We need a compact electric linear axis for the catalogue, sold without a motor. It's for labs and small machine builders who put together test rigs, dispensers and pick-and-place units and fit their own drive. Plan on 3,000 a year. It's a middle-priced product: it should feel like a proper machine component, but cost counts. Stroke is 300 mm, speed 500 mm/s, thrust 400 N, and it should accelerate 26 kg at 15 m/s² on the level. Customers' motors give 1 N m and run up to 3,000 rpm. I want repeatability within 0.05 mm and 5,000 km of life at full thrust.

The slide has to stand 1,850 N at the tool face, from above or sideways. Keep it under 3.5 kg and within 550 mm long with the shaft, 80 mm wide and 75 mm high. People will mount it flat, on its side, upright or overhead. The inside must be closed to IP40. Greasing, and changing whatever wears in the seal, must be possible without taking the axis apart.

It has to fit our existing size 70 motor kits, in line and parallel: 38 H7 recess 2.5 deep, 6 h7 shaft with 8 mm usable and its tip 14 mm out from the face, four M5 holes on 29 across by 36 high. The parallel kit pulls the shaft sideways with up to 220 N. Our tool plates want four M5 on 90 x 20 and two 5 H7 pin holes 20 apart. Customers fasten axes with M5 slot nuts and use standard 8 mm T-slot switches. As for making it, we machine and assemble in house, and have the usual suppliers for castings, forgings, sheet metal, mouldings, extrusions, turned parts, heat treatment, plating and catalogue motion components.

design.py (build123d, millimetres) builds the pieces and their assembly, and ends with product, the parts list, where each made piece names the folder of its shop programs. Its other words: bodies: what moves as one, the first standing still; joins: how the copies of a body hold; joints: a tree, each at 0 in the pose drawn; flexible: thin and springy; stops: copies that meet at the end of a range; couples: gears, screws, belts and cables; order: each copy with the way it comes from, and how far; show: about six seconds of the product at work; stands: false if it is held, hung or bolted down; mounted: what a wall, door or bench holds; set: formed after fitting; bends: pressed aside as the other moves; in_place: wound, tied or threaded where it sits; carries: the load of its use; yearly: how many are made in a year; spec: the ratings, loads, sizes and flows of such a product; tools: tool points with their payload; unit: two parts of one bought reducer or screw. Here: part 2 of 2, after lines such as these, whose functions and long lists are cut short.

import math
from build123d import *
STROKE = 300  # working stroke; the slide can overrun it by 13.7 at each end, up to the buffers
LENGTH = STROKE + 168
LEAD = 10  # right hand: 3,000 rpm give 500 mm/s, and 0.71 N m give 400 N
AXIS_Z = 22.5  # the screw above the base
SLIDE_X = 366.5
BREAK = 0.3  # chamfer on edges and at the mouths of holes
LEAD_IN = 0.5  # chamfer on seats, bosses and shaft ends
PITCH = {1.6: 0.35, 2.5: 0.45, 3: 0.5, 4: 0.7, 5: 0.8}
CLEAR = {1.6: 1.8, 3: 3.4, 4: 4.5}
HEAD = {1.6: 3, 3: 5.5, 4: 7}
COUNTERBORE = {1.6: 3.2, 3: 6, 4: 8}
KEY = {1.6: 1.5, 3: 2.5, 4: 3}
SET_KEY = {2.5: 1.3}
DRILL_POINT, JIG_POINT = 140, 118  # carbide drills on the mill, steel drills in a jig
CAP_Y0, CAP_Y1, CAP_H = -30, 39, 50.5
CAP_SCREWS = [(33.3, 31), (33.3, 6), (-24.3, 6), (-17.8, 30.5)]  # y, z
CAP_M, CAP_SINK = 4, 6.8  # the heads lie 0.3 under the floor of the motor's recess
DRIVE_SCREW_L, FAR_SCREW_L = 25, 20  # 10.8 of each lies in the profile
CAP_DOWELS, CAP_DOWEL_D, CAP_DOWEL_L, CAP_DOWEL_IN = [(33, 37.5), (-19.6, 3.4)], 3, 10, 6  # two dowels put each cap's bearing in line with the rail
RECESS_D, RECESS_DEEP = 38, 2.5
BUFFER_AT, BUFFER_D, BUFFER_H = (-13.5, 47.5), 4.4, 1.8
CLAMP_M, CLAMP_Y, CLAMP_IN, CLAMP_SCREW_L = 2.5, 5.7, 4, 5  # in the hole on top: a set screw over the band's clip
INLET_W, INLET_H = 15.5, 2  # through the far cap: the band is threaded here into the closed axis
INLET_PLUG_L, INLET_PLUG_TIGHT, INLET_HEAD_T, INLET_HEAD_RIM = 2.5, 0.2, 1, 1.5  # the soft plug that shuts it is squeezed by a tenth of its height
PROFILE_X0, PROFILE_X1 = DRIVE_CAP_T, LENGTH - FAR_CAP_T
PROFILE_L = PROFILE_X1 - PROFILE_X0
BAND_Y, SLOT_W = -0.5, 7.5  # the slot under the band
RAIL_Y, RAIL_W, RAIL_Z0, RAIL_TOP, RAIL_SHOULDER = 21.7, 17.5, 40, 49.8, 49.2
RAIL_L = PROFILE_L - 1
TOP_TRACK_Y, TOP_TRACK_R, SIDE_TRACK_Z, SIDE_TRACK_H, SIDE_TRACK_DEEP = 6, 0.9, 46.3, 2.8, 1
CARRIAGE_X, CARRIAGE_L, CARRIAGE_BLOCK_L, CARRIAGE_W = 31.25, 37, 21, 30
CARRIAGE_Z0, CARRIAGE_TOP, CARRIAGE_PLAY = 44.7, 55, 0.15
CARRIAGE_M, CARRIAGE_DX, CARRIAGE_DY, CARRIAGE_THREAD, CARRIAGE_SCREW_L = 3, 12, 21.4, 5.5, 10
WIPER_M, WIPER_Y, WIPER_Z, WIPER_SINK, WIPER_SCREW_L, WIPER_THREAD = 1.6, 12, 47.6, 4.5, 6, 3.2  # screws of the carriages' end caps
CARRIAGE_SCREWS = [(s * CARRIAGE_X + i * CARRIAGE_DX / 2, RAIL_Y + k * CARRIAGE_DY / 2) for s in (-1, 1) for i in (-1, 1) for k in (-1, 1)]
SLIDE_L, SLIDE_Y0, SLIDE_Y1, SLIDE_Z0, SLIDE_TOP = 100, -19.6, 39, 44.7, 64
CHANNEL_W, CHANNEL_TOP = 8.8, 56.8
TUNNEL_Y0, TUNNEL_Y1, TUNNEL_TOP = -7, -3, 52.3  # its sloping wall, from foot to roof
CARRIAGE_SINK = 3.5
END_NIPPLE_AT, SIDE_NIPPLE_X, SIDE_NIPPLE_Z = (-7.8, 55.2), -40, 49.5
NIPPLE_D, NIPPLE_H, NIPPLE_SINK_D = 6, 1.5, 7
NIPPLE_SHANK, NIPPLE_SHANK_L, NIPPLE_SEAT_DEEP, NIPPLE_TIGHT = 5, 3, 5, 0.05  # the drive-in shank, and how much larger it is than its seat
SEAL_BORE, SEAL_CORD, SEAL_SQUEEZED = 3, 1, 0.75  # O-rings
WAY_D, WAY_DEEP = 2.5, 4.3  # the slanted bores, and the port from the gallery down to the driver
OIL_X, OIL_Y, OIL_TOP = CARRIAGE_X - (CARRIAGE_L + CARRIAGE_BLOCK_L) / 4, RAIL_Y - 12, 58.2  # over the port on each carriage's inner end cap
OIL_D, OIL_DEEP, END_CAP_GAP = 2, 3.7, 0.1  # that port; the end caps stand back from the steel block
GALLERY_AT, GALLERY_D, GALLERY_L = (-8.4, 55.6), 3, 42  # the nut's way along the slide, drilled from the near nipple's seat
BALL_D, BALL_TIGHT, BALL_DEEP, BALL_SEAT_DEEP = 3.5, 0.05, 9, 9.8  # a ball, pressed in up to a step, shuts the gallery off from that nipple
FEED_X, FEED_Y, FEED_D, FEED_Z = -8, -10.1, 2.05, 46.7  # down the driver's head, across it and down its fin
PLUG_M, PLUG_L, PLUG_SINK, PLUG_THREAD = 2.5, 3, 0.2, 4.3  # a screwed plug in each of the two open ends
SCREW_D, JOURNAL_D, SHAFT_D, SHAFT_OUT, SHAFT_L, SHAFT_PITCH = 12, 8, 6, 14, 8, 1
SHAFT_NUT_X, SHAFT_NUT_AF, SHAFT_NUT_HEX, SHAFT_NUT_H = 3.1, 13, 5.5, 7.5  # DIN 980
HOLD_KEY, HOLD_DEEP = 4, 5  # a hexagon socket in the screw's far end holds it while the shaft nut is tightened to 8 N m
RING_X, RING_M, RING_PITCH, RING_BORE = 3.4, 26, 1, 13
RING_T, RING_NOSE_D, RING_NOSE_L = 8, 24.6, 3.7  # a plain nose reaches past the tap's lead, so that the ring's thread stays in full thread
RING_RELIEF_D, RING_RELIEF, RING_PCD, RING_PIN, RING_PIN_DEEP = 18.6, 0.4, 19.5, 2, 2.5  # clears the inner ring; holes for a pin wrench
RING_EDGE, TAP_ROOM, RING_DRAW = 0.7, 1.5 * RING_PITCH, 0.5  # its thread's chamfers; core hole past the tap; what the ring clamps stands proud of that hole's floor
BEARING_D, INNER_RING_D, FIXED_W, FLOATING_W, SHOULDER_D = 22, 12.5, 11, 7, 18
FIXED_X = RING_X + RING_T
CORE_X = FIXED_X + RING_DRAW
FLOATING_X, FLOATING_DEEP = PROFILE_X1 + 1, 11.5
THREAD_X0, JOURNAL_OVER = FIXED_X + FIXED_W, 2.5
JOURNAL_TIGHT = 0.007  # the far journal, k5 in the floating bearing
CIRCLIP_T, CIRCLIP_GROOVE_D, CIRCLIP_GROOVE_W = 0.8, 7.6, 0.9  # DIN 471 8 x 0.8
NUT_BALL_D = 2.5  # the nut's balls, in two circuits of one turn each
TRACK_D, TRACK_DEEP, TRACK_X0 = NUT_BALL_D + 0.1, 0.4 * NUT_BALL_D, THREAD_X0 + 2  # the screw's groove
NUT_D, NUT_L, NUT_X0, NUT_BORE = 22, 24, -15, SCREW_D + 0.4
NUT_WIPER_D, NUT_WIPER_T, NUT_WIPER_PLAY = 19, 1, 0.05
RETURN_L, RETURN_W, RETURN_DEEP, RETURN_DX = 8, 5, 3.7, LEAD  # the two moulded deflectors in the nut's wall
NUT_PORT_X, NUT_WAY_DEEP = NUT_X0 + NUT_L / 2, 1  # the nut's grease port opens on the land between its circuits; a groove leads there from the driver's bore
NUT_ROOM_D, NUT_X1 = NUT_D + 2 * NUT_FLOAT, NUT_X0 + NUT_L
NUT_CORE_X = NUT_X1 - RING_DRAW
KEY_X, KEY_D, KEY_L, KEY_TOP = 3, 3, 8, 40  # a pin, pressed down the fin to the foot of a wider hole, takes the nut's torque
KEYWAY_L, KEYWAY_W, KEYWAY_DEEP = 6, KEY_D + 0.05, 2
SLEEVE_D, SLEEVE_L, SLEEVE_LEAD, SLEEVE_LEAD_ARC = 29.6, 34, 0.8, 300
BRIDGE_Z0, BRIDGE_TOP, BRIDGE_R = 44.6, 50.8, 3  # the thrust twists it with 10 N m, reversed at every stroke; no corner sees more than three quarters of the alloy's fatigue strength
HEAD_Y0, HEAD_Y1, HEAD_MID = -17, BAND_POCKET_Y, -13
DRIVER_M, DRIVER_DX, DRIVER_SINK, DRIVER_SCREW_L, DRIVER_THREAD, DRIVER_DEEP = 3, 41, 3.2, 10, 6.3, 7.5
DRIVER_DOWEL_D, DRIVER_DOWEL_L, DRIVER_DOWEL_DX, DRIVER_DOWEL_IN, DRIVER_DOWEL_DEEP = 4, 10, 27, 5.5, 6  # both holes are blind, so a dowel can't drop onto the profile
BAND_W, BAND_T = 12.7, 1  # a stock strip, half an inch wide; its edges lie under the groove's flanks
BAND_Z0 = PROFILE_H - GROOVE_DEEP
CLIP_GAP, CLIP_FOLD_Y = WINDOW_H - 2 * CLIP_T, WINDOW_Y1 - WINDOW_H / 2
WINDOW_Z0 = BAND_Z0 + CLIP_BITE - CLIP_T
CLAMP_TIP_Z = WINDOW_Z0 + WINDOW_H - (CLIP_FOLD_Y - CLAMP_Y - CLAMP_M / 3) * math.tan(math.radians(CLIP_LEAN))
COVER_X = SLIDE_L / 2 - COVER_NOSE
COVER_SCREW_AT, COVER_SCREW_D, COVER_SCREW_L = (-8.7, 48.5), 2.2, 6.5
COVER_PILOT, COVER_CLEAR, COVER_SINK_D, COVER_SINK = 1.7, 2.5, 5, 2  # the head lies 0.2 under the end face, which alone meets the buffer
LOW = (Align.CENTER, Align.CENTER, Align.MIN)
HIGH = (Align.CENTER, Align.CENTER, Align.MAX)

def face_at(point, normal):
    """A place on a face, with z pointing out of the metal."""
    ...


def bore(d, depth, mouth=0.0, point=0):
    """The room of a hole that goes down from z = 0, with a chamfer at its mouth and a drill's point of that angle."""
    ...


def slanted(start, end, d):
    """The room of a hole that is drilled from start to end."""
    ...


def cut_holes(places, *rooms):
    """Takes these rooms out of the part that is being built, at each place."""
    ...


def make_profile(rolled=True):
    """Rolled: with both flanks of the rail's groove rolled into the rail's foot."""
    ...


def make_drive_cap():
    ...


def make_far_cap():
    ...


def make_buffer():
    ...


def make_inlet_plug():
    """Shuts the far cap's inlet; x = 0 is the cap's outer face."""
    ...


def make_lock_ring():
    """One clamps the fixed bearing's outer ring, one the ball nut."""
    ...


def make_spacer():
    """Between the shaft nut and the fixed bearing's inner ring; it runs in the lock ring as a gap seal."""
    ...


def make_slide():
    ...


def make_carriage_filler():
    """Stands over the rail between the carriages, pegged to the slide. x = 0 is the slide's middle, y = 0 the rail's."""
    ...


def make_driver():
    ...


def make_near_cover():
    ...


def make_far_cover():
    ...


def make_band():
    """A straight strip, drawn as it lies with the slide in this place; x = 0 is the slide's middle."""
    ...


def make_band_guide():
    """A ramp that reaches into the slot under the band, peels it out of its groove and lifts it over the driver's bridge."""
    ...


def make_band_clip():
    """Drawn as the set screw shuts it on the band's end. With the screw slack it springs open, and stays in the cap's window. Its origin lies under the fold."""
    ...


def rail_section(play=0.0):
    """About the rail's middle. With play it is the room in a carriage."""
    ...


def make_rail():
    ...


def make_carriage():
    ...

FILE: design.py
def make_carriage_cap(port=0):
    """The carriage's moulded end, with the balls' turnarounds and its wiper. Port: the side on which a grease port leads from its top to the ball track."""
    room, gap = rail_section(CARRIAGE_PLAY), END_CAP_GAP
    with BuildPart() as cap:
        with BuildSketch(Plane.YZ.offset(CARRIAGE_BLOCK_L / 2)) as section:
            with Locations((0, CARRIAGE_Z0)):
                Rectangle(CARRIAGE_W - 2 * gap, CARRIAGE_TOP - gap - CARRIAGE_Z0, align=(Align.CENTER, Align.MIN))
                chamfer(section.vertices().group_by(Axis.Y)[0], 1)
                Rectangle(CHANNEL_W - 4 * gap, CHANNEL_TOP - 2 * gap - CARRIAGE_Z0, align=(Align.CENTER, Align.MIN))
            add(room, mode=Mode.SUBTRACT)
        extrude(amount=(CARRIAGE_L - CARRIAGE_BLOCK_L) / 2)
        if port:
            x, y, deep = CARRIAGE_X - OIL_X, port * (RAIL_Y - OIL_Y), 3
            cut_holes([Location((x, y, CARRIAGE_TOP))], bore(OIL_D, deep, point=DRILL_POINT))
            add(slanted(Vector(x, y, CARRIAGE_TOP - deep + 0.5), Vector(x, port * TOP_TRACK_Y, RAIL_SHOULDER), 0.75 * OIL_D), mode=Mode.SUBTRACT)
        cut_holes([face_at((CARRIAGE_L / 2, s * WIPER_Y, WIPER_Z), (1, 0, 0)) for s in (-1, 1)], bore(COUNTERBORE[WIPER_M], WIPER_SINK), bore(CLEAR[WIPER_M], CARRIAGE_L / 2))
    return cap.part


def make_ball_screw():
    """Along z from the motor face."""
    j, far, s, r, c = JOURNAL_D / 2, (JOURNAL_D + JOURNAL_TIGHT) / 2, SHAFT_D / 2, SCREW_D / 2, LEAD_IN
    step, groove = SHAFT_L - SHAFT_OUT, FLOATING_X + FLOATING_W
    end = groove + JOURNAL_OVER
    with BuildPart() as track:  # one turn of the ball groove
        with BuildLine() as helix:
            Helix(LEAD, LEAD, r - TRACK_DEEP + TRACK_D / 2)
        with BuildSketch(Plane(helix.line @ 0, z_dir=helix.line % 0)):
            Circle(TRACK_D / 2)
        sweep(is_frenet=True)
    with BuildPart() as screw:
        with BuildSketch(Plane.XZ):
            Polygon((0, -SHAFT_OUT), (s - c, -SHAFT_OUT), (s, c - SHAFT_OUT), (s, step), (j - c, step), (j, step + c), (j, THREAD_X0), (r - c, THREAD_X0), (r, THREAD_X0 + c),
                    (r, FLOATING_X - c), (r - c, FLOATING_X), (far, FLOATING_X), (far, groove), (CIRCLIP_GROOVE_D / 2, groove), (CIRCLIP_GROOVE_D / 2, groove + CIRCLIP_GROOVE_W),
                    (j, groove + CIRCLIP_GROOVE_W), (j, end - c), (j - c, end), (0, end), align=None)
        revolve(axis=Axis.Z)
        cut_holes([Location((0, 0, TRACK_X0 + k * LEAD), (0, 0, 45)) for k in range(int((FLOATING_X - TRACK_X0) / LEAD))], track.part)
        with BuildSketch(Plane.XY.offset(end)):
            RegularPolygon(HOLD_KEY / 2, 6, major_radius=False)
        extrude(amount=-HOLD_DEEP, mode=Mode.SUBTRACT)
    return screw.part


def make_ball_nut():
    """Along x from the slide's middle, about the screw's axis."""
    with BuildPart() as nut:
        with Locations(face_at((NUT_X0, 0, 0), (1, 0, 0))):
            Cylinder(NUT_D / 2, NUT_L, align=LOW)
        chamfer(nut.edges().filter_by(GeomType.CIRCLE), BREAK)
        cut_holes([face_at((NUT_X0, 0, 0), (-1, 0, 0)), face_at((NUT_X1, 0, 0), (1, 0, 0))], bore(NUT_BORE, NUT_L), bore(NUT_WIPER_D, NUT_WIPER_T))
        cut_holes([Location((NUT_PORT_X, BAND_Y, NUT_D / 2))], bore(WAY_D, NUT_D / 2))
        with BuildSketch(Plane.XY.offset(NUT_D / 2)):
            SlotCenterPoint(((FEED_X + NUT_PORT_X) / 2, BAND_Y), (NUT_PORT_X, BAND_Y), WAY_D)
        extrude(amount=-NUT_WAY_DEEP, mode=Mode.SUBTRACT)
        with BuildSketch(Plane.XY.offset(NUT_D / 2)):
            with Locations((KEY_X, BAND_Y)):
                SlotOverall(KEYWAY_L, KEYWAY_W)
        extrude(amount=-KEYWAY_DEEP, mode=Mode.SUBTRACT)
        with BuildSketch(Plane.XY.offset(-NUT_D / 2)):
            with Locations((NUT_X0 + NUT_L / 2, 0)), GridLocations(RETURN_DX, 0, 2, 1):
                SlotOverall(RETURN_L, RETURN_W)
        extrude(amount=RETURN_DEEP, mode=Mode.SUBTRACT)
    return nut.part


def make_deflector():
    """Leads the balls back over one turn; it lies flush in the nut's wall."""
    with BuildPart() as deflector:
        with BuildSketch(Plane.XY.offset(-NUT_D / 2)):
            SlotOverall(RETURN_L, RETURN_W)
        extrude(amount=RETURN_DEEP)
        Cylinder(NUT_D / 2 - NUT_WIPER_PLAY, NUT_L, rotation=(0, 90, 0), mode=Mode.INTERSECT)
    return deflector.part


def make_nut_wiper():
    with BuildPart() as wiper:
        Cylinder(NUT_WIPER_D / 2, NUT_WIPER_T, align=LOW)
        Hole(SCREW_D / 2 + NUT_WIPER_PLAY)
    return wiper.part


def make_inner_ring(width):
    with BuildPart() as ring:
        Cylinder(INNER_RING_D / 2, width, align=LOW)
        Hole(JOURNAL_D / 2)
    return ring.part


def make_outer_ring(width):
    with BuildPart() as ring:
        Cylinder(BEARING_D / 2, width, align=LOW)
        chamfer(ring.edges().filter_by(GeomType.CIRCLE), BREAK)
        Hole(INNER_RING_D / 2 + 0.1)
        with Locations((0, 0, 0), (0, 0, width)):
            Cylinder(RING_RELIEF_D / 2, 2 * BREAK, mode=Mode.SUBTRACT)
    return ring.part


def make_shaft_nut():
    with BuildPart() as nut:
        with BuildSketch():
            RegularPolygon(SHAFT_NUT_AF / 2, 6, major_radius=False)
        extrude(amount=SHAFT_NUT_H)
        with BuildSketch(Plane.XZ):
            flat = SHAFT_NUT_AF / 2
            Polygon((JOURNAL_D / 2, 0), (flat, 0), (flat + 1.2, 0.7), (flat + 1.2, SHAFT_NUT_HEX - 0.7), (flat - 0.1, SHAFT_NUT_HEX), (flat - 0.1, SHAFT_NUT_H - 0.8),
                    (flat - 0.9, SHAFT_NUT_H), (JOURNAL_D / 2 + LEAD_IN, SHAFT_NUT_H), (JOURNAL_D / 2, SHAFT_NUT_H - LEAD_IN), align=None)
        revolve(axis=Axis.Z, mode=Mode.INTERSECT)
    return nut.part


def make_circlip():
    inner, lug, back, gap, wide, eye = CIRCLIP_GROOVE_D / 2, 3.2, 1.5, 1.8, 2.4, 1.2
    across = (gap + wide) / 2
    with BuildPart() as ring:
        with BuildSketch():
            with Locations((0, 0.2 * back)):
                Circle(inner + 0.8 * back)
            with Locations((-across, -0.6 * inner), (across, -0.6 * inner)):
                Rectangle(wide, inner + lug, align=(Align.CENTER, Align.MAX))
            Circle(inner + lug, mode=Mode.INTERSECT)
            Circle(inner, mode=Mode.SUBTRACT)
            Rectangle(gap, inner + 2 * lug, align=(Align.CENTER, Align.MAX), mode=Mode.SUBTRACT)
            with Locations(*[(s * across, -math.sqrt((inner + lug - eye) ** 2 - across**2)) for s in (-1, 1)]):
                Circle(eye / 2, mode=Mode.SUBTRACT)
        extrude(amount=CIRCLIP_T)
    return ring.part


def make_nipple():
    with BuildPart() as nipple:
        Cylinder(NIPPLE_D / 2, NIPPLE_H, align=LOW)
        Cylinder((NIPPLE_SHANK + NIPPLE_TIGHT) / 2, NIPPLE_SHANK_L, align=HIGH)
        rims = nipple.edges().filter_by(GeomType.CIRCLE).sort_by(Axis.Z)
        chamfer([rims[0], rims[-1]], BREAK)
        cut_holes([Location((0, 0, NIPPLE_H))], bore(1.6, NIPPLE_H + NIPPLE_SHANK_L, 1.2))
    return nipple.part


def make_seal():
    with BuildPart() as seal:
        Torus((SEAL_BORE + SEAL_CORD) / 2, SEAL_CORD / 2)
    return seal.part


def make_ball():
    with BuildPart() as ball:
        Sphere(BALL_D / 2)
    return ball.part


def make_cap_screw(m, length):
    with BuildPart() as screw:
        Cylinder(HEAD[m] / 2, m, align=LOW)
        chamfer(screw.edges().sort_by(Axis.Z)[-1], 0.08 * m)
        Cylinder(m / 2, length, align=HIGH)
        chamfer(screw.edges().sort_by(Axis.Z)[0], 0.12 * m)
        with BuildSketch(Plane.XY.offset(m)):
            RegularPolygon(KEY[m] / 2, 6, major_radius=False)
        extrude(amount=-0.55 * m, mode=Mode.SUBTRACT)
    return screw.part


def make_set_screw(m, length):
    with BuildPart() as screw:
        Cylinder(m / 2, length, align=HIGH)
        chamfer(screw.edges().sort_by(Axis.Z)[0], 0.12 * m)
        with BuildSketch():
            RegularPolygon(SET_KEY[m] / 2, 6, major_radius=False)
        extrude(amount=-0.39 * length, mode=Mode.SUBTRACT)
    return screw.part


def make_cover_screw():
    r = COVER_SCREW_D / 2
    with BuildPart() as screw:
        Cylinder(2.1, 1.8, align=LOW)
        fillet(screw.edges().sort_by(Axis.Z)[-1], 0.9)
        with BuildSketch(Plane.XZ):
            Polygon((0, 0), (r, 0), (r, 1.8 - COVER_SCREW_L), (0.2, -COVER_SCREW_L), (0, -COVER_SCREW_L), align=None)
        revolve(axis=Axis.Z)
        with Locations((0, 0, 1.8)):
            for turn in (0, 90):
                Box(2, 0.5, 0.95, rotation=(0, 0, turn), align=HIGH, mode=Mode.SUBTRACT)
    return screw.part


def make_dowel(d, length):
    with BuildPart() as dowel:
        Cylinder(d / 2, length, align=LOW)
        chamfer(dowel.edges().filter_by(GeomType.CIRCLE), 0.1 * d)
    return dowel.part


if __name__ == "__main__":
    FORWARD, BACKWARD = (0, 90, 0), (0, -90, 0)  # a piece's z along +x, along -x
    at_slide = Pos(SLIDE_X, 0, 0)
    inner_faces = ((PROFILE_X0, 1, FORWARD), (PROFILE_X1, -1, BACKWARD))
    slide_ends = ((-1, BACKWARD), (1, FORWARD))
    carriage, carriage_cap, guide, clip, buffer, ring, nipple = make_carriage(), make_carriage_cap(), make_band_guide(), make_band_clip(), make_buffer(), make_lock_ring(), make_nipple()
    carriage_screw, driver_screw, cover_screw = make_cap_screw(CARRIAGE_M, CARRIAGE_SCREW_L), make_cap_screw(DRIVER_M, DRIVER_SCREW_L), make_cover_screw()
    drive_screw, far_screw, clamp_screw = make_cap_screw(CAP_M, DRIVE_SCREW_L), make_cap_screw(CAP_M, FAR_SCREW_L), make_set_screw(CLAMP_M, CLAMP_SCREW_L)
    wiper_screw, cap_dowel, driver_dowel = make_cap_screw(WIPER_M, WIPER_SCREW_L), make_dowel(CAP_DOWEL_D, CAP_DOWEL_L), make_dowel(DRIVER_DOWEL_D, DRIVER_DOWEL_L)
    deflector, nut_wiper, seal, plug = make_deflector(), make_nut_wiper(), make_seal(), make_set_screw(PLUG_M, PLUG_L)
    assembly = Compound(children=[
        Pos(PROFILE_X0, 0, 0) * make_profile(),  # Profile-1
        Pos(0, 0, 0) * make_drive_cap(),  # Drive cap-1
        Pos(PROFILE_X1, 0, 0) * make_far_cap(),  # Far cap-1
        *[Location((CAP_SINK, *at), BACKWARD) * drive_screw for at in CAP_SCREWS],  # Drive cap screw
        *[Location((LENGTH - CAP_SINK, *at), FORWARD) * far_screw for at in CAP_SCREWS],  # Far cap screw
        *[Location((x - way * CAP_DOWEL_IN, *at), turn) * cap_dowel for x, way, turn in inner_faces for at in CAP_DOWELS],  # Cap dowel
        *[Location((x, *BUFFER_AT), turn) * buffer for x, way, turn in inner_faces],  # End buffer
        at_slide * Pos(0, BAND_Y, 0) * make_band(),  # Cover band-1
        *[Pos(x - way * CLAMP_IN, CLIP_FOLD_Y, WINDOW_Z0) * clip for x, way, turn in inner_faces],  # Band clip
        *[Pos(x - way * CLAMP_IN, CLAMP_Y, CLAMP_TIP_Z + CLAMP_SCREW_L) * clamp_screw for x, way, turn in inner_faces],  # Band set screw
        Pos(LENGTH, BAND_Y, BAND_Z0 + INLET_H / 2) * make_inlet_plug(),  # Inlet plug-1
        Pos(PROFILE_X0 + PROFILE_L / 2, RAIL_Y, 0) * make_rail(),  # Guide rail-1
        *[Pos(SLIDE_X + s * CARRIAGE_X, RAIL_Y, 0) * carriage for s in (-1, 1)],  # Carriage
        *[Location((SLIDE_X + s * CARRIAGE_X, RAIL_Y, 0), (0, 0, turn)) * carriage_cap for s, turn in ((-1, 180), (1, 0))],  # Carriage end cap
        Pos(SLIDE_X - CARRIAGE_X, RAIL_Y, 0) * make_carriage_cap(port=-1),  # Near carriage feed cap-1
        Location((SLIDE_X + CARRIAGE_X, RAIL_Y, 0), (0, 0, 180)) * make_carriage_cap(port=1),  # Far carriage feed cap-1
        *[Location((SLIDE_X + s * CARRIAGE_X + i * (CARRIAGE_L / 2 - WIPER_SINK), RAIL_Y + k * WIPER_Y, WIPER_Z), turn) * wiper_screw for s in (-1, 1) for i, turn in slide_ends for k in (-1, 1)],  # End cap screw
        at_slide * make_slide(),  # Slide-1
        *[at_slide * Pos(*at, SLIDE_TOP - CARRIAGE_SINK) * carriage_screw for at in CARRIAGE_SCREWS],  # Carriage screw
        at_slide * Pos(0, RAIL_Y, 0) * make_carriage_filler(),  # Carriage filler-1
        at_slide * Pos(-COVER_X, 0, 0) * make_near_cover(),  # Near end cover-1
        at_slide * Pos(COVER_X, 0, 0) * make_far_cover(),  # Far end cover-1
        *[at_slide * Location((s * (SLIDE_L / 2 - COVER_SINK), *COVER_SCREW_AT), turn) * cover_screw for s, turn in slide_ends],  # Cover screw
        *[at_slide * Location((s * (SLIDE_L / 2 - NIPPLE_H), *END_NIPPLE_AT), turn) * nipple for s, turn in slide_ends],  # Grease nipple
        at_slide * Location((SIDE_NIPPLE_X, SLIDE_Y0 + NIPPLE_H, SIDE_NIPPLE_Z), (90, 0, 0)) * nipple,  # Grease nipple-3
        at_slide * Pos(BALL_DEEP - SLIDE_L / 2, *GALLERY_AT) * make_ball(),  # Gallery ball-1
        *[at_slide * Pos(s * OIL_X, OIL_Y, CARRIAGE_TOP - END_CAP_GAP + SEAL_SQUEEZED / 2) * seal for s in (-1, 1)],  # Grease seal
        at_slide * Pos(FEED_X, FEED_Y, TUNNEL_TOP + SEAL_SQUEEZED / 2) * seal,  # Grease seal-3
        at_slide * make_driver(),  # Driver-1
        *[at_slide * Location((s * DRIVER_DX / 2, HEAD_MID, BRIDGE_Z0 + DRIVER_SINK), (180, 0, 0)) * driver_screw for s in (-1, 1)],  # Driver screw
        *[at_slide * Pos(s * DRIVER_DOWEL_DX / 2, HEAD_MID, TUNNEL_TOP - DRIVER_DOWEL_IN) * driver_dowel for s in (-1, 1)],  # Driver dowel
        at_slide * Location((FEED_X, HEAD_Y0 + PLUG_SINK, FEED_Z), (90, 0, 0)) * plug,  # Grease plug-1
        at_slide * Pos(FEED_X, BAND_Y, BRIDGE_TOP - PLUG_SINK) * plug,  # Grease plug-2
        *[at_slide * Location((0, BAND_Y, 0), (0, 0, turn)) * guide for turn in (180, 0)],  # Band guide
        Location((0, 0, AXIS_Z), FORWARD) * make_ball_screw(),  # Ball screw-1
        at_slide * Pos(0, 0, AXIS_Z) * make_ball_nut(),  # Ball nut-1
        *[at_slide * Pos(NUT_X0 + (NUT_L + s * RETURN_DX) / 2, 0, AXIS_Z) * deflector for s in (-1, 1)],  # Ball deflector
        *[at_slide * Location((x, 0, AXIS_Z), FORWARD) * nut_wiper for x in (NUT_X0, NUT_X1 - NUT_WIPER_T)],  # Nut wiper
        at_slide * Pos(KEY_X, BAND_Y, KEY_TOP - KEY_L) * make_dowel(KEY_D, KEY_L),  # Nut key pin-1
        Location((FIXED_X, 0, AXIS_Z), BACKWARD) * Rot(0, 0, -45) * ring,  # Lock ring-1
        at_slide * Location((NUT_X1, 0, AXIS_Z), FORWARD) * ring,  # Lock ring-2
        Location((FIXED_X, 0, AXIS_Z), FORWARD) * make_inner_ring(FIXED_W),  # Fixed bearing inner-1
        Location((FIXED_X, 0, AXIS_Z), FORWARD) * make_outer_ring(FIXED_W),  # Fixed bearing outer-1
        Location((FIXED_X, 0, AXIS_Z), BACKWARD) * make_spacer(),  # Spacer-1
        Location((SHAFT_NUT_X, 0, AXIS_Z), BACKWARD) * Rot(0, 0, 30) * make_shaft_nut(),  # Shaft nut-1
        Location((FLOATING_X, 0, AXIS_Z), FORWARD) * make_inner_ring(FLOATING_W),  # Floating bearing inner-1
        Location((FLOATING_X, 0, AXIS_Z), FORWARD) * make_outer_ring(FLOATING_W),  # Floating bearing outer-1
        Location((FLOATING_X + FLOATING_W, 0, AXIS_Z), FORWARD) * make_circlip(),  # Circlip-1
    ])


def copies(name, count):
    return [f"{name}-{k + 1}" for k in range(count)]


def thread(male, d, pitch, start, end):
    return {"male": male, "d": d, "pitch": pitch, "from": list(start), "to": list(end)}


TO_DRIVE_END = PROFILE_X0 + BUFFER_H + SLIDE_L / 2 - SLIDE_X
TO_FAR_END = PROFILE_X1 - BUFFER_H - SLIDE_L / 2 - SLIDE_X
STROKE_START = (PROFILE_X0 + PROFILE_X1 - STROKE) / 2 - SLIDE_X
TURN = 360 / LEAD  # degrees of the shaft for each mm of the slide
RAIL = f"profile rail {RAIL_W} wide without bolt holes, {RAIL_L} long, hardened and ground"
BAND = f"extruded polyurethane flat strip {BAND_W} x {BAND_T}, 90 Shore A, cut to length from the reel"
CARRIAGE = "recirculating ball carriage for the profile rail, short, 3.4 kN"
BALL_SCREW = f"ball screw and cylindrical nut {SCREW_D} x {LEAD}, two circuits of {NUT_BALL_D} mm balls, low play, ends machined, nut faces ground, 3.3 kN"
FIXED_BEARING = "double-row angular contact ball bearing 30/8-2RS, 8 x 22 x 11, 5.2 kN"
ANODISED = "#cfd1d3 anodised aluminium"
END, BACK = [1, 0, 0], [-1, 0, 0]
UP, DOWN = [0, 0, 1], [0, 0, -1]

product = {
    "name": "Ball screw linear axis, size 70, 300 mm stroke",
    "yearly": 3000,
    "pieces": {
        "Profile": {"folder": "profile", "material": "aluminium 6063-T6", "finish": ANODISED, "set": True},
        "Drive cap": {"folder": "drive_cap", "material": "aluminium 6061-T6", "finish": ANODISED,
                      "threads": [thread(False, RING_M, RING_PITCH, (RECESS_DEEP, 0, AXIS_Z), (CORE_X - TAP_ROOM, 0, AXIS_Z))]},
        "Far cap": {"folder": "far_cap", "material": "aluminium 6061-T6", "finish": ANODISED},
        "Slide": {"folder": "slide", "material": "aluminium 6063-T6", "finish": ANODISED},
        "Driver": {"folder": "driver", "material": "aluminium 6061-T6", "finish": ANODISED,
                   "threads": [thread(False, RING_M, RING_PITCH, (SLEEVE_L / 2, 0, AXIS_Z), (NUT_CORE_X + TAP_ROOM, 0, AXIS_Z))]},
        "Lock ring": {"folder": "lock_ring", "material": "free-cutting steel 11SMnPb30", "finish": "blackened steel",
                      "threads": [thread(True, RING_M, RING_PITCH, (0, 0, RING_NOSE_L), (0, 0, RING_T))]},
        "Spacer": {"folder": "spacer", "material": "free-cutting steel 11SMnPb30", "finish": "blackened steel"},
        "Band clip": {"folder": "band_clip", "material": "stainless spring steel 301", "finish": "stainless steel", "flexible": True},
        "Band guide": {"folder": "band_guide", "material": "acetal (POM)", "finish": "black plastic"},
        "Near end cover": {"folder": "near_cover", "material": "acetal (POM)", "finish": "#2b2a2a plastic"},
        "Far end cover": {"folder": "far_cover", "material": "acetal (POM)", "finish": "#2b2a2a plastic"},
        "End buffer": {"folder": "end_buffer", "material": "TPU", "finish": "black plastic"},
        "Inlet plug": {"folder": "inlet_plug", "material": "TPU", "finish": "black plastic"},
        "Carriage filler": {"folder": "carriage_filler", "material": "acetal (POM)", "finish": "black plastic"},
        "Cover band": {"bought": BAND, "material": "TPU", "finish": "#2b2a2a plastic", "grams": 7, "flexible": True},
        "Guide rail": {"bought": RAIL, "material": "bearing steel", "finish": "ground steel", "grams": 530},
        "Carriage": {"bought": CARRIAGE, "material": "bearing steel", "finish": "ground steel", "grams": 36,
                     "threads": [thread(False, CARRIAGE_M, PITCH[CARRIAGE_M], (i * CARRIAGE_DX / 2, k * CARRIAGE_DY / 2, CARRIAGE_TOP),
                                        (i * CARRIAGE_DX / 2, k * CARRIAGE_DY / 2, CARRIAGE_TOP - CARRIAGE_THREAD)) for i in (-1, 1) for k in (-1, 1)]
                     + [thread(False, WIPER_M, PITCH[WIPER_M], (i * CARRIAGE_BLOCK_L / 2, k * WIPER_Y, WIPER_Z),
                               (i * (CARRIAGE_BLOCK_L / 2 - WIPER_THREAD), k * WIPER_Y, WIPER_Z)) for i in (-1, 1) for k in (-1, 1)]},
        **{name: {"bought": CARRIAGE, "material": "acetal (POM)", "finish": "#353131 plastic", "grams": 3}
           for name in ("Carriage end cap", "Near carriage feed cap", "Far carriage feed cap")},
        "End cap screw": {"bought": CARRIAGE, "material": "mild steel", "finish": "blackened steel", "grams": 0.15,
                          "threads": [thread(True, WIPER_M, PITCH[WIPER_M], (0, 0, 0), (0, 0, -WIPER_SCREW_L))]},
        "Ball screw": {"bought": BALL_SCREW, "material": "bearing steel", "finish": "bright steel", "grams": 385,
                       "threads": [thread(True, JOURNAL_D, SHAFT_PITCH, (0, 0, SHAFT_L - SHAFT_OUT), (0, 0, SHAFT_NUT_X + 2 * SHAFT_PITCH))]},
        "Ball nut": {"bought": BALL_SCREW, "material": "bearing steel", "finish": "grey steel", "grams": 45},
        "Ball deflector": {"bought": BALL_SCREW, "material": "acetal (POM)", "finish": "black plastic", "grams": 0.2},
        "Nut wiper": {"bought": BALL_SCREW, "material": "acetal (POM)", "finish": "white plastic", "grams": 0.15},
        "Fixed bearing inner": {"bought": FIXED_BEARING, "material": "bearing steel", "finish": "ground steel", "grams": 6},
        "Fixed bearing outer": {"bought": FIXED_BEARING, "material": "bearing steel", "finish": "ground steel", "grams": 14},
        "Floating bearing inner": {"bought": "BEARING 608"},
        "Floating bearing outer": {"bought": "BEARING 608"},
        "Shaft nut": {"bought": "all-metal lock nut DIN 980 M8x1", "material": "mild steel", "finish": "zinc steel", "grams": 5,
                      "threads": [thread(False, JOURNAL_D, SHAFT_PITCH, (0, 0, 0), (0, 0, SHAFT_NUT_H))]},
        "Circlip": {"bought": "shaft circlip DIN 471 8 x 0.8, groove 7.6 x 0.9", "material": "spring steel", "finish": "blackened spring steel", "grams": 0.2, "flexible": True},
        "Grease nipple": {"bought": f"funnel grease nipple DIN 3405, drive-in shank {NIPPLE_SHANK}", "material": "mild steel", "finish": "zinc steel", "grams": 0.5},
        "Grease seal": {"bought": f"ORING {SEAL_BORE}x{SEAL_CORD}", "material": "rubber NBR"},
        "Gallery ball": {"bought": f"BALL {BALL_D}"},
        "Drive cap screw": {"bought": f"ISO4762 M{CAP_M}x{DRIVE_SCREW_L}", "finish": "zinc steel"},
        "Far cap screw": {"bought": f"ISO4762 M{CAP_M}x{FAR_SCREW_L}", "finish": "zinc steel"},
        "Carriage screw": {"bought": f"ISO4762 M{CARRIAGE_M}x{CARRIAGE_SCREW_L}", "finish": "zinc steel"},
        "Driver screw": {"bought": f"ISO4762 M{DRIVER_M}x{DRIVER_SCREW_L}", "finish": "zinc steel"},
        "Cover screw": {"bought": f"TAPPING {COVER_SCREW_D}x{COVER_SCREW_L}", "finish": "zinc steel"},
        "Band set screw": {"bought": f"ISO4026 M{CLAMP_M}x{CLAMP_SCREW_L}", "finish": "blackened steel"},
        "Nut key pin": {"bought": f"ISO2338 {KEY_D}x{KEY_L}"},
        "Grease plug": {"bought": f"ISO4026 M{PLUG_M}x{PLUG_L}", "finish": "blackened steel"},
        "Cap dowel": {"bought": f"ISO2338 {CAP_DOWEL_D}x{CAP_DOWEL_L}"},
        "Driver dowel": {"bought": f"ISO2338 {DRIVER_DOWEL_D}x{DRIVER_DOWEL_L}"},
    },
    "bodies": {
        "frame": ["Profile-1"],
        "spindle": ["Ball screw-1", "Fixed bearing inner-1", "Floating bearing inner-1", "Spacer-1", "Shaft nut-1", "Circlip-1"],
        "slide": ["Slide-1", "Driver-1", "Ball nut-1", "Lock ring-2", "Nut key pin-1", "Gallery ball-1", "Carriage filler-1", "Near end cover-1", "Far end cover-1",
                  "Near carriage feed cap-1", "Far carriage feed cap-1", *copies("Grease plug", 2), *copies("Grease seal", 3),
                  *copies("Carriage", 2), *copies("Carriage end cap", 2), *copies("End cap screw", 8), *copies("Carriage screw", 8), *copies("Cover screw", 2), *copies("Grease nipple", 3),
                  *copies("Driver screw", 2), *copies("Driver dowel", 2), *copies("Band guide", 2), *copies("Ball deflector", 2), *copies("Nut wiper", 2)],
    },
    "joins": [
        # The lock rings, the set screws and the grease plugs go in with thread locker, which is not listed
        ["Profile-1", "Guide rail-1", "stake"],  # both flanks of the groove are rolled in over their whole length
        # The dowels, each shut in between two blind holes, are m6 in H7: a light press
        *[[c, "Drive cap-1", "press"] for c in copies("Cap dowel", 4)[:2]], *[[c, "Far cap-1", "press"] for c in copies("Cap dowel", 4)[2:]],
        ["End buffer-1", "Drive cap-1", "press"], ["End buffer-2", "Far cap-1", "press"], ["Inlet plug-1", "Far cap-1", "press"],
        *[[c, "Cover band-1", "clamp"] for c in copies("Band clip", 2)],
        *[[c, "Slide-1", "press"] for c in (*copies("Grease nipple", 3), "Gallery ball-1", "Carriage filler-1")],
        *[[c, "Driver-1", "press"] for c in (*copies("Driver dowel", 2), *copies("Band guide", 2), "Nut key pin-1")],
        ["Floating bearing inner-1", "Ball screw-1", "press"],
    ],
    "joints": [
        {"name": "shaft", "type": "hinge", "on": "frame", "moves": "spindle", "at": [FIXED_X + FIXED_W / 2, 0, AXIS_Z], "axis": BACK, "range": [TO_DRIVE_END * TURN, TO_FAR_END * TURN]},
        {"name": "stroke", "type": "slide", "on": "frame", "moves": "slide", "at": [SLIDE_X, RAIL_Y, SIDE_TRACK_Z], "axis": END, "range": [TO_DRIVE_END, TO_FAR_END]},
    ],
    "couples": [{"follows": "stroke", "drive": "shaft", "ratio": 1 / TURN, "between": ["Ball nut-1", "Ball screw-1"], "unit": True}],
    "stops": [
        {"joint": "stroke", "at": TO_DRIVE_END, "between": ["Slide-1", "End buffer-1"]},
        {"joint": "stroke", "at": TO_FAR_END, "between": ["Slide-1", "End buffer-2"]},
    ],
    "bends": [["Cover band-1", c] for c in (*copies("Band guide", 2), "Driver-1", "Near end cover-1", "Far end cover-1", "Slide-1")],
    # No motor, switch or cable comes with the axis: the user's drive turns the shaft, and holds it if the axis stands upright.
    "tools": [{"on": "Slide-1", "at": [SLIDE_X, RAIL_Y, SLIDE_TOP], "payload_kg": 26}],  # what 400 N speeds up at 15 m/s2 on the level
    "order": [
        {"put": ["Profile-1"]},
        {"put": ["Guide rail-1"], "from": UP, "travel": 15},
        {"group": "driver", "steps": [
            {"put": ["Driver-1"]},
            {"put": ["Grease plug-1"], "from": [0, -1, 0], "travel": 10},
            {"put": ["Grease plug-2"], "from": UP, "travel": 10},
            {"put": copies("Driver dowel", 2), "from": UP, "travel": 15},
            {"put": ["Ball screw-1", "Ball nut-1", *copies("Ball deflector", 2), *copies("Nut wiper", 2)], "from": END, "travel": 420},
            {"put": ["Nut key pin-1"], "from": UP, "travel": 25},
            {"put": copies("Band guide", 2), "from": UP, "travel": 15},
        ]},
        {"group": "slide unit", "steps": [  # built upside down; the carriages stay on the transfer rail that they come on
            {"put": ["Slide-1"]},
            {"put": ["Gallery ball-1"], "from": BACK, "travel": 15},
            {"put": ["Grease nipple-1"], "from": BACK, "travel": 12},
            {"put": ["Grease nipple-2"], "from": END, "travel": 12},
            {"put": ["Grease nipple-3"], "from": [0, -1, 0], "travel": 12},
            {"put": copies("Grease seal", 3), "from": DOWN, "travel": 15},
            {"put": ["Carriage filler-1"], "from": DOWN, "travel": 15},
            {"put": ["Carriage-1", "Carriage end cap-1", "Near carriage feed cap-1", *copies("End cap screw", 8)[:4]], "from": DOWN, "travel": 15},
            {"put": ["Carriage-2", "Carriage end cap-2", "Far carriage feed cap-1", *copies("End cap screw", 8)[4:]], "from": DOWN, "travel": 15},
            {"put": copies("Carriage screw", 8), "from": UP, "travel": 20},
            {"put": ["Near end cover-1", "Far end cover-1"], "from": DOWN, "travel": 15},
            {"put": ["Cover screw-1"], "from": BACK, "travel": 12},
            {"put": ["Cover screw-2"], "from": END, "travel": 12},
            {"put": ["@driver"], "from": DOWN, "travel": 25},
            {"put": copies("Driver screw", 2), "from": DOWN, "travel": 20},
        ]},
        {"put": ["@slide unit"], "from": END, "travel": 480},  # the rail's tapered end takes the carriages over, and they steer the driver into the profile
        {"group": "drive end", "steps": [
            {"put": ["Drive cap-1"]},
            {"put": [*copies("Cap dowel", 4)[:2], "End buffer-1", "Band clip-1"], "from": END, "travel": 15},
            {"put": ["Fixed bearing inner-1", "Fixed bearing outer-1"], "from": BACK, "travel": 25},
            {"put": ["Lock ring-1"], "from": BACK, "travel": 15},
        ]},
        {"put": ["@drive end"], "from": BACK, "travel": 45},
        {"put": copies("Drive cap screw", 4), "from": BACK, "travel": 35},
        {"put": ["Spacer-1"], "from": BACK, "travel": 28},
        {"put": ["Shaft nut-1"], "from": BACK, "travel": 22},  # while a key holds the screw by its far end, which is still open
        # The slide is run to the drive end, where the screw centres the nut. A tubular pin wrench, in a guide on the profile's dowel holes, tightens the ring to 15 N m
        {"put": ["Lock ring-2"], "from": END, "travel": 100},
        {"put": ["Floating bearing inner-1", "Floating bearing outer-1"], "from": END, "travel": 20},  # the press bears on the screw's drive end
        {"put": ["Circlip-1"], "from": END, "travel": 10},
        {"group": "far end", "steps": [{"put": ["Far cap-1"]}, {"put": [*copies("Cap dowel", 4)[2:], "End buffer-2", "Band clip-2"], "from": BACK, "travel": 15}]},
        {"put": ["@far end"], "from": END, "travel": 25},
        {"put": copies("Far cap screw", 4), "from": END, "travel": 30},
        {"put": ["Cover band-1"], "in_place": "threaded"},  # skived end first, through the far cap, along its groove and under the slide; a spare goes in the same way
        {"put": copies("Band set screw", 2), "from": UP, "travel": 12},
        {"put": ["Inlet plug-1"], "from": END, "travel": 10},
    ],
    "show": [
        {"move": {"shaft": STROKE_START * TURN}, "seconds": 2},
        {"move": {"shaft": (STROKE_START + STROKE / 2) * TURN}, "seconds": 1.2},
        {"move": {"shaft": (STROKE_START + STROKE) * TURN}, "seconds": 1.6},
        {"move": {"shaft": 0}, "seconds": 1},
    ],
    "carries": [{"on": ["Slide-1"], "newtons": 1850}],
    "stands": False,
    "mounted": ["Profile-1"],
    "spec": {
        "size": [LENGTH + INLET_HEAD_T + SHAFT_OUT, CAP_Y1 - CAP_Y0, SLIDE_TOP],
        "grams": 2923,
        "ip": 40,
        "work": [{"drive": "shaft", "by": "motor", "out": "stroke", "travel": STROKE, "newtons": 400, "rated": 1000}],  # 1 N m from the user's motor
        "loads": [
            {"on": "Slide-1", "newtons": 1850, "way": [0, 1, 0], "at": [SLIDE_X, RAIL_Y, SLIDE_TOP]},
            {"on": "Slide-1", "newtons": 400, "way": BACK, "at": [SLIDE_X, RAIL_Y, SLIDE_TOP]},
            {"on": "Ball screw-1", "newtons": 220, "way": DOWN, "at": [SHAFT_L / 2 - SHAFT_OUT, 0, AXIS_Z]},
        ],
    },
}
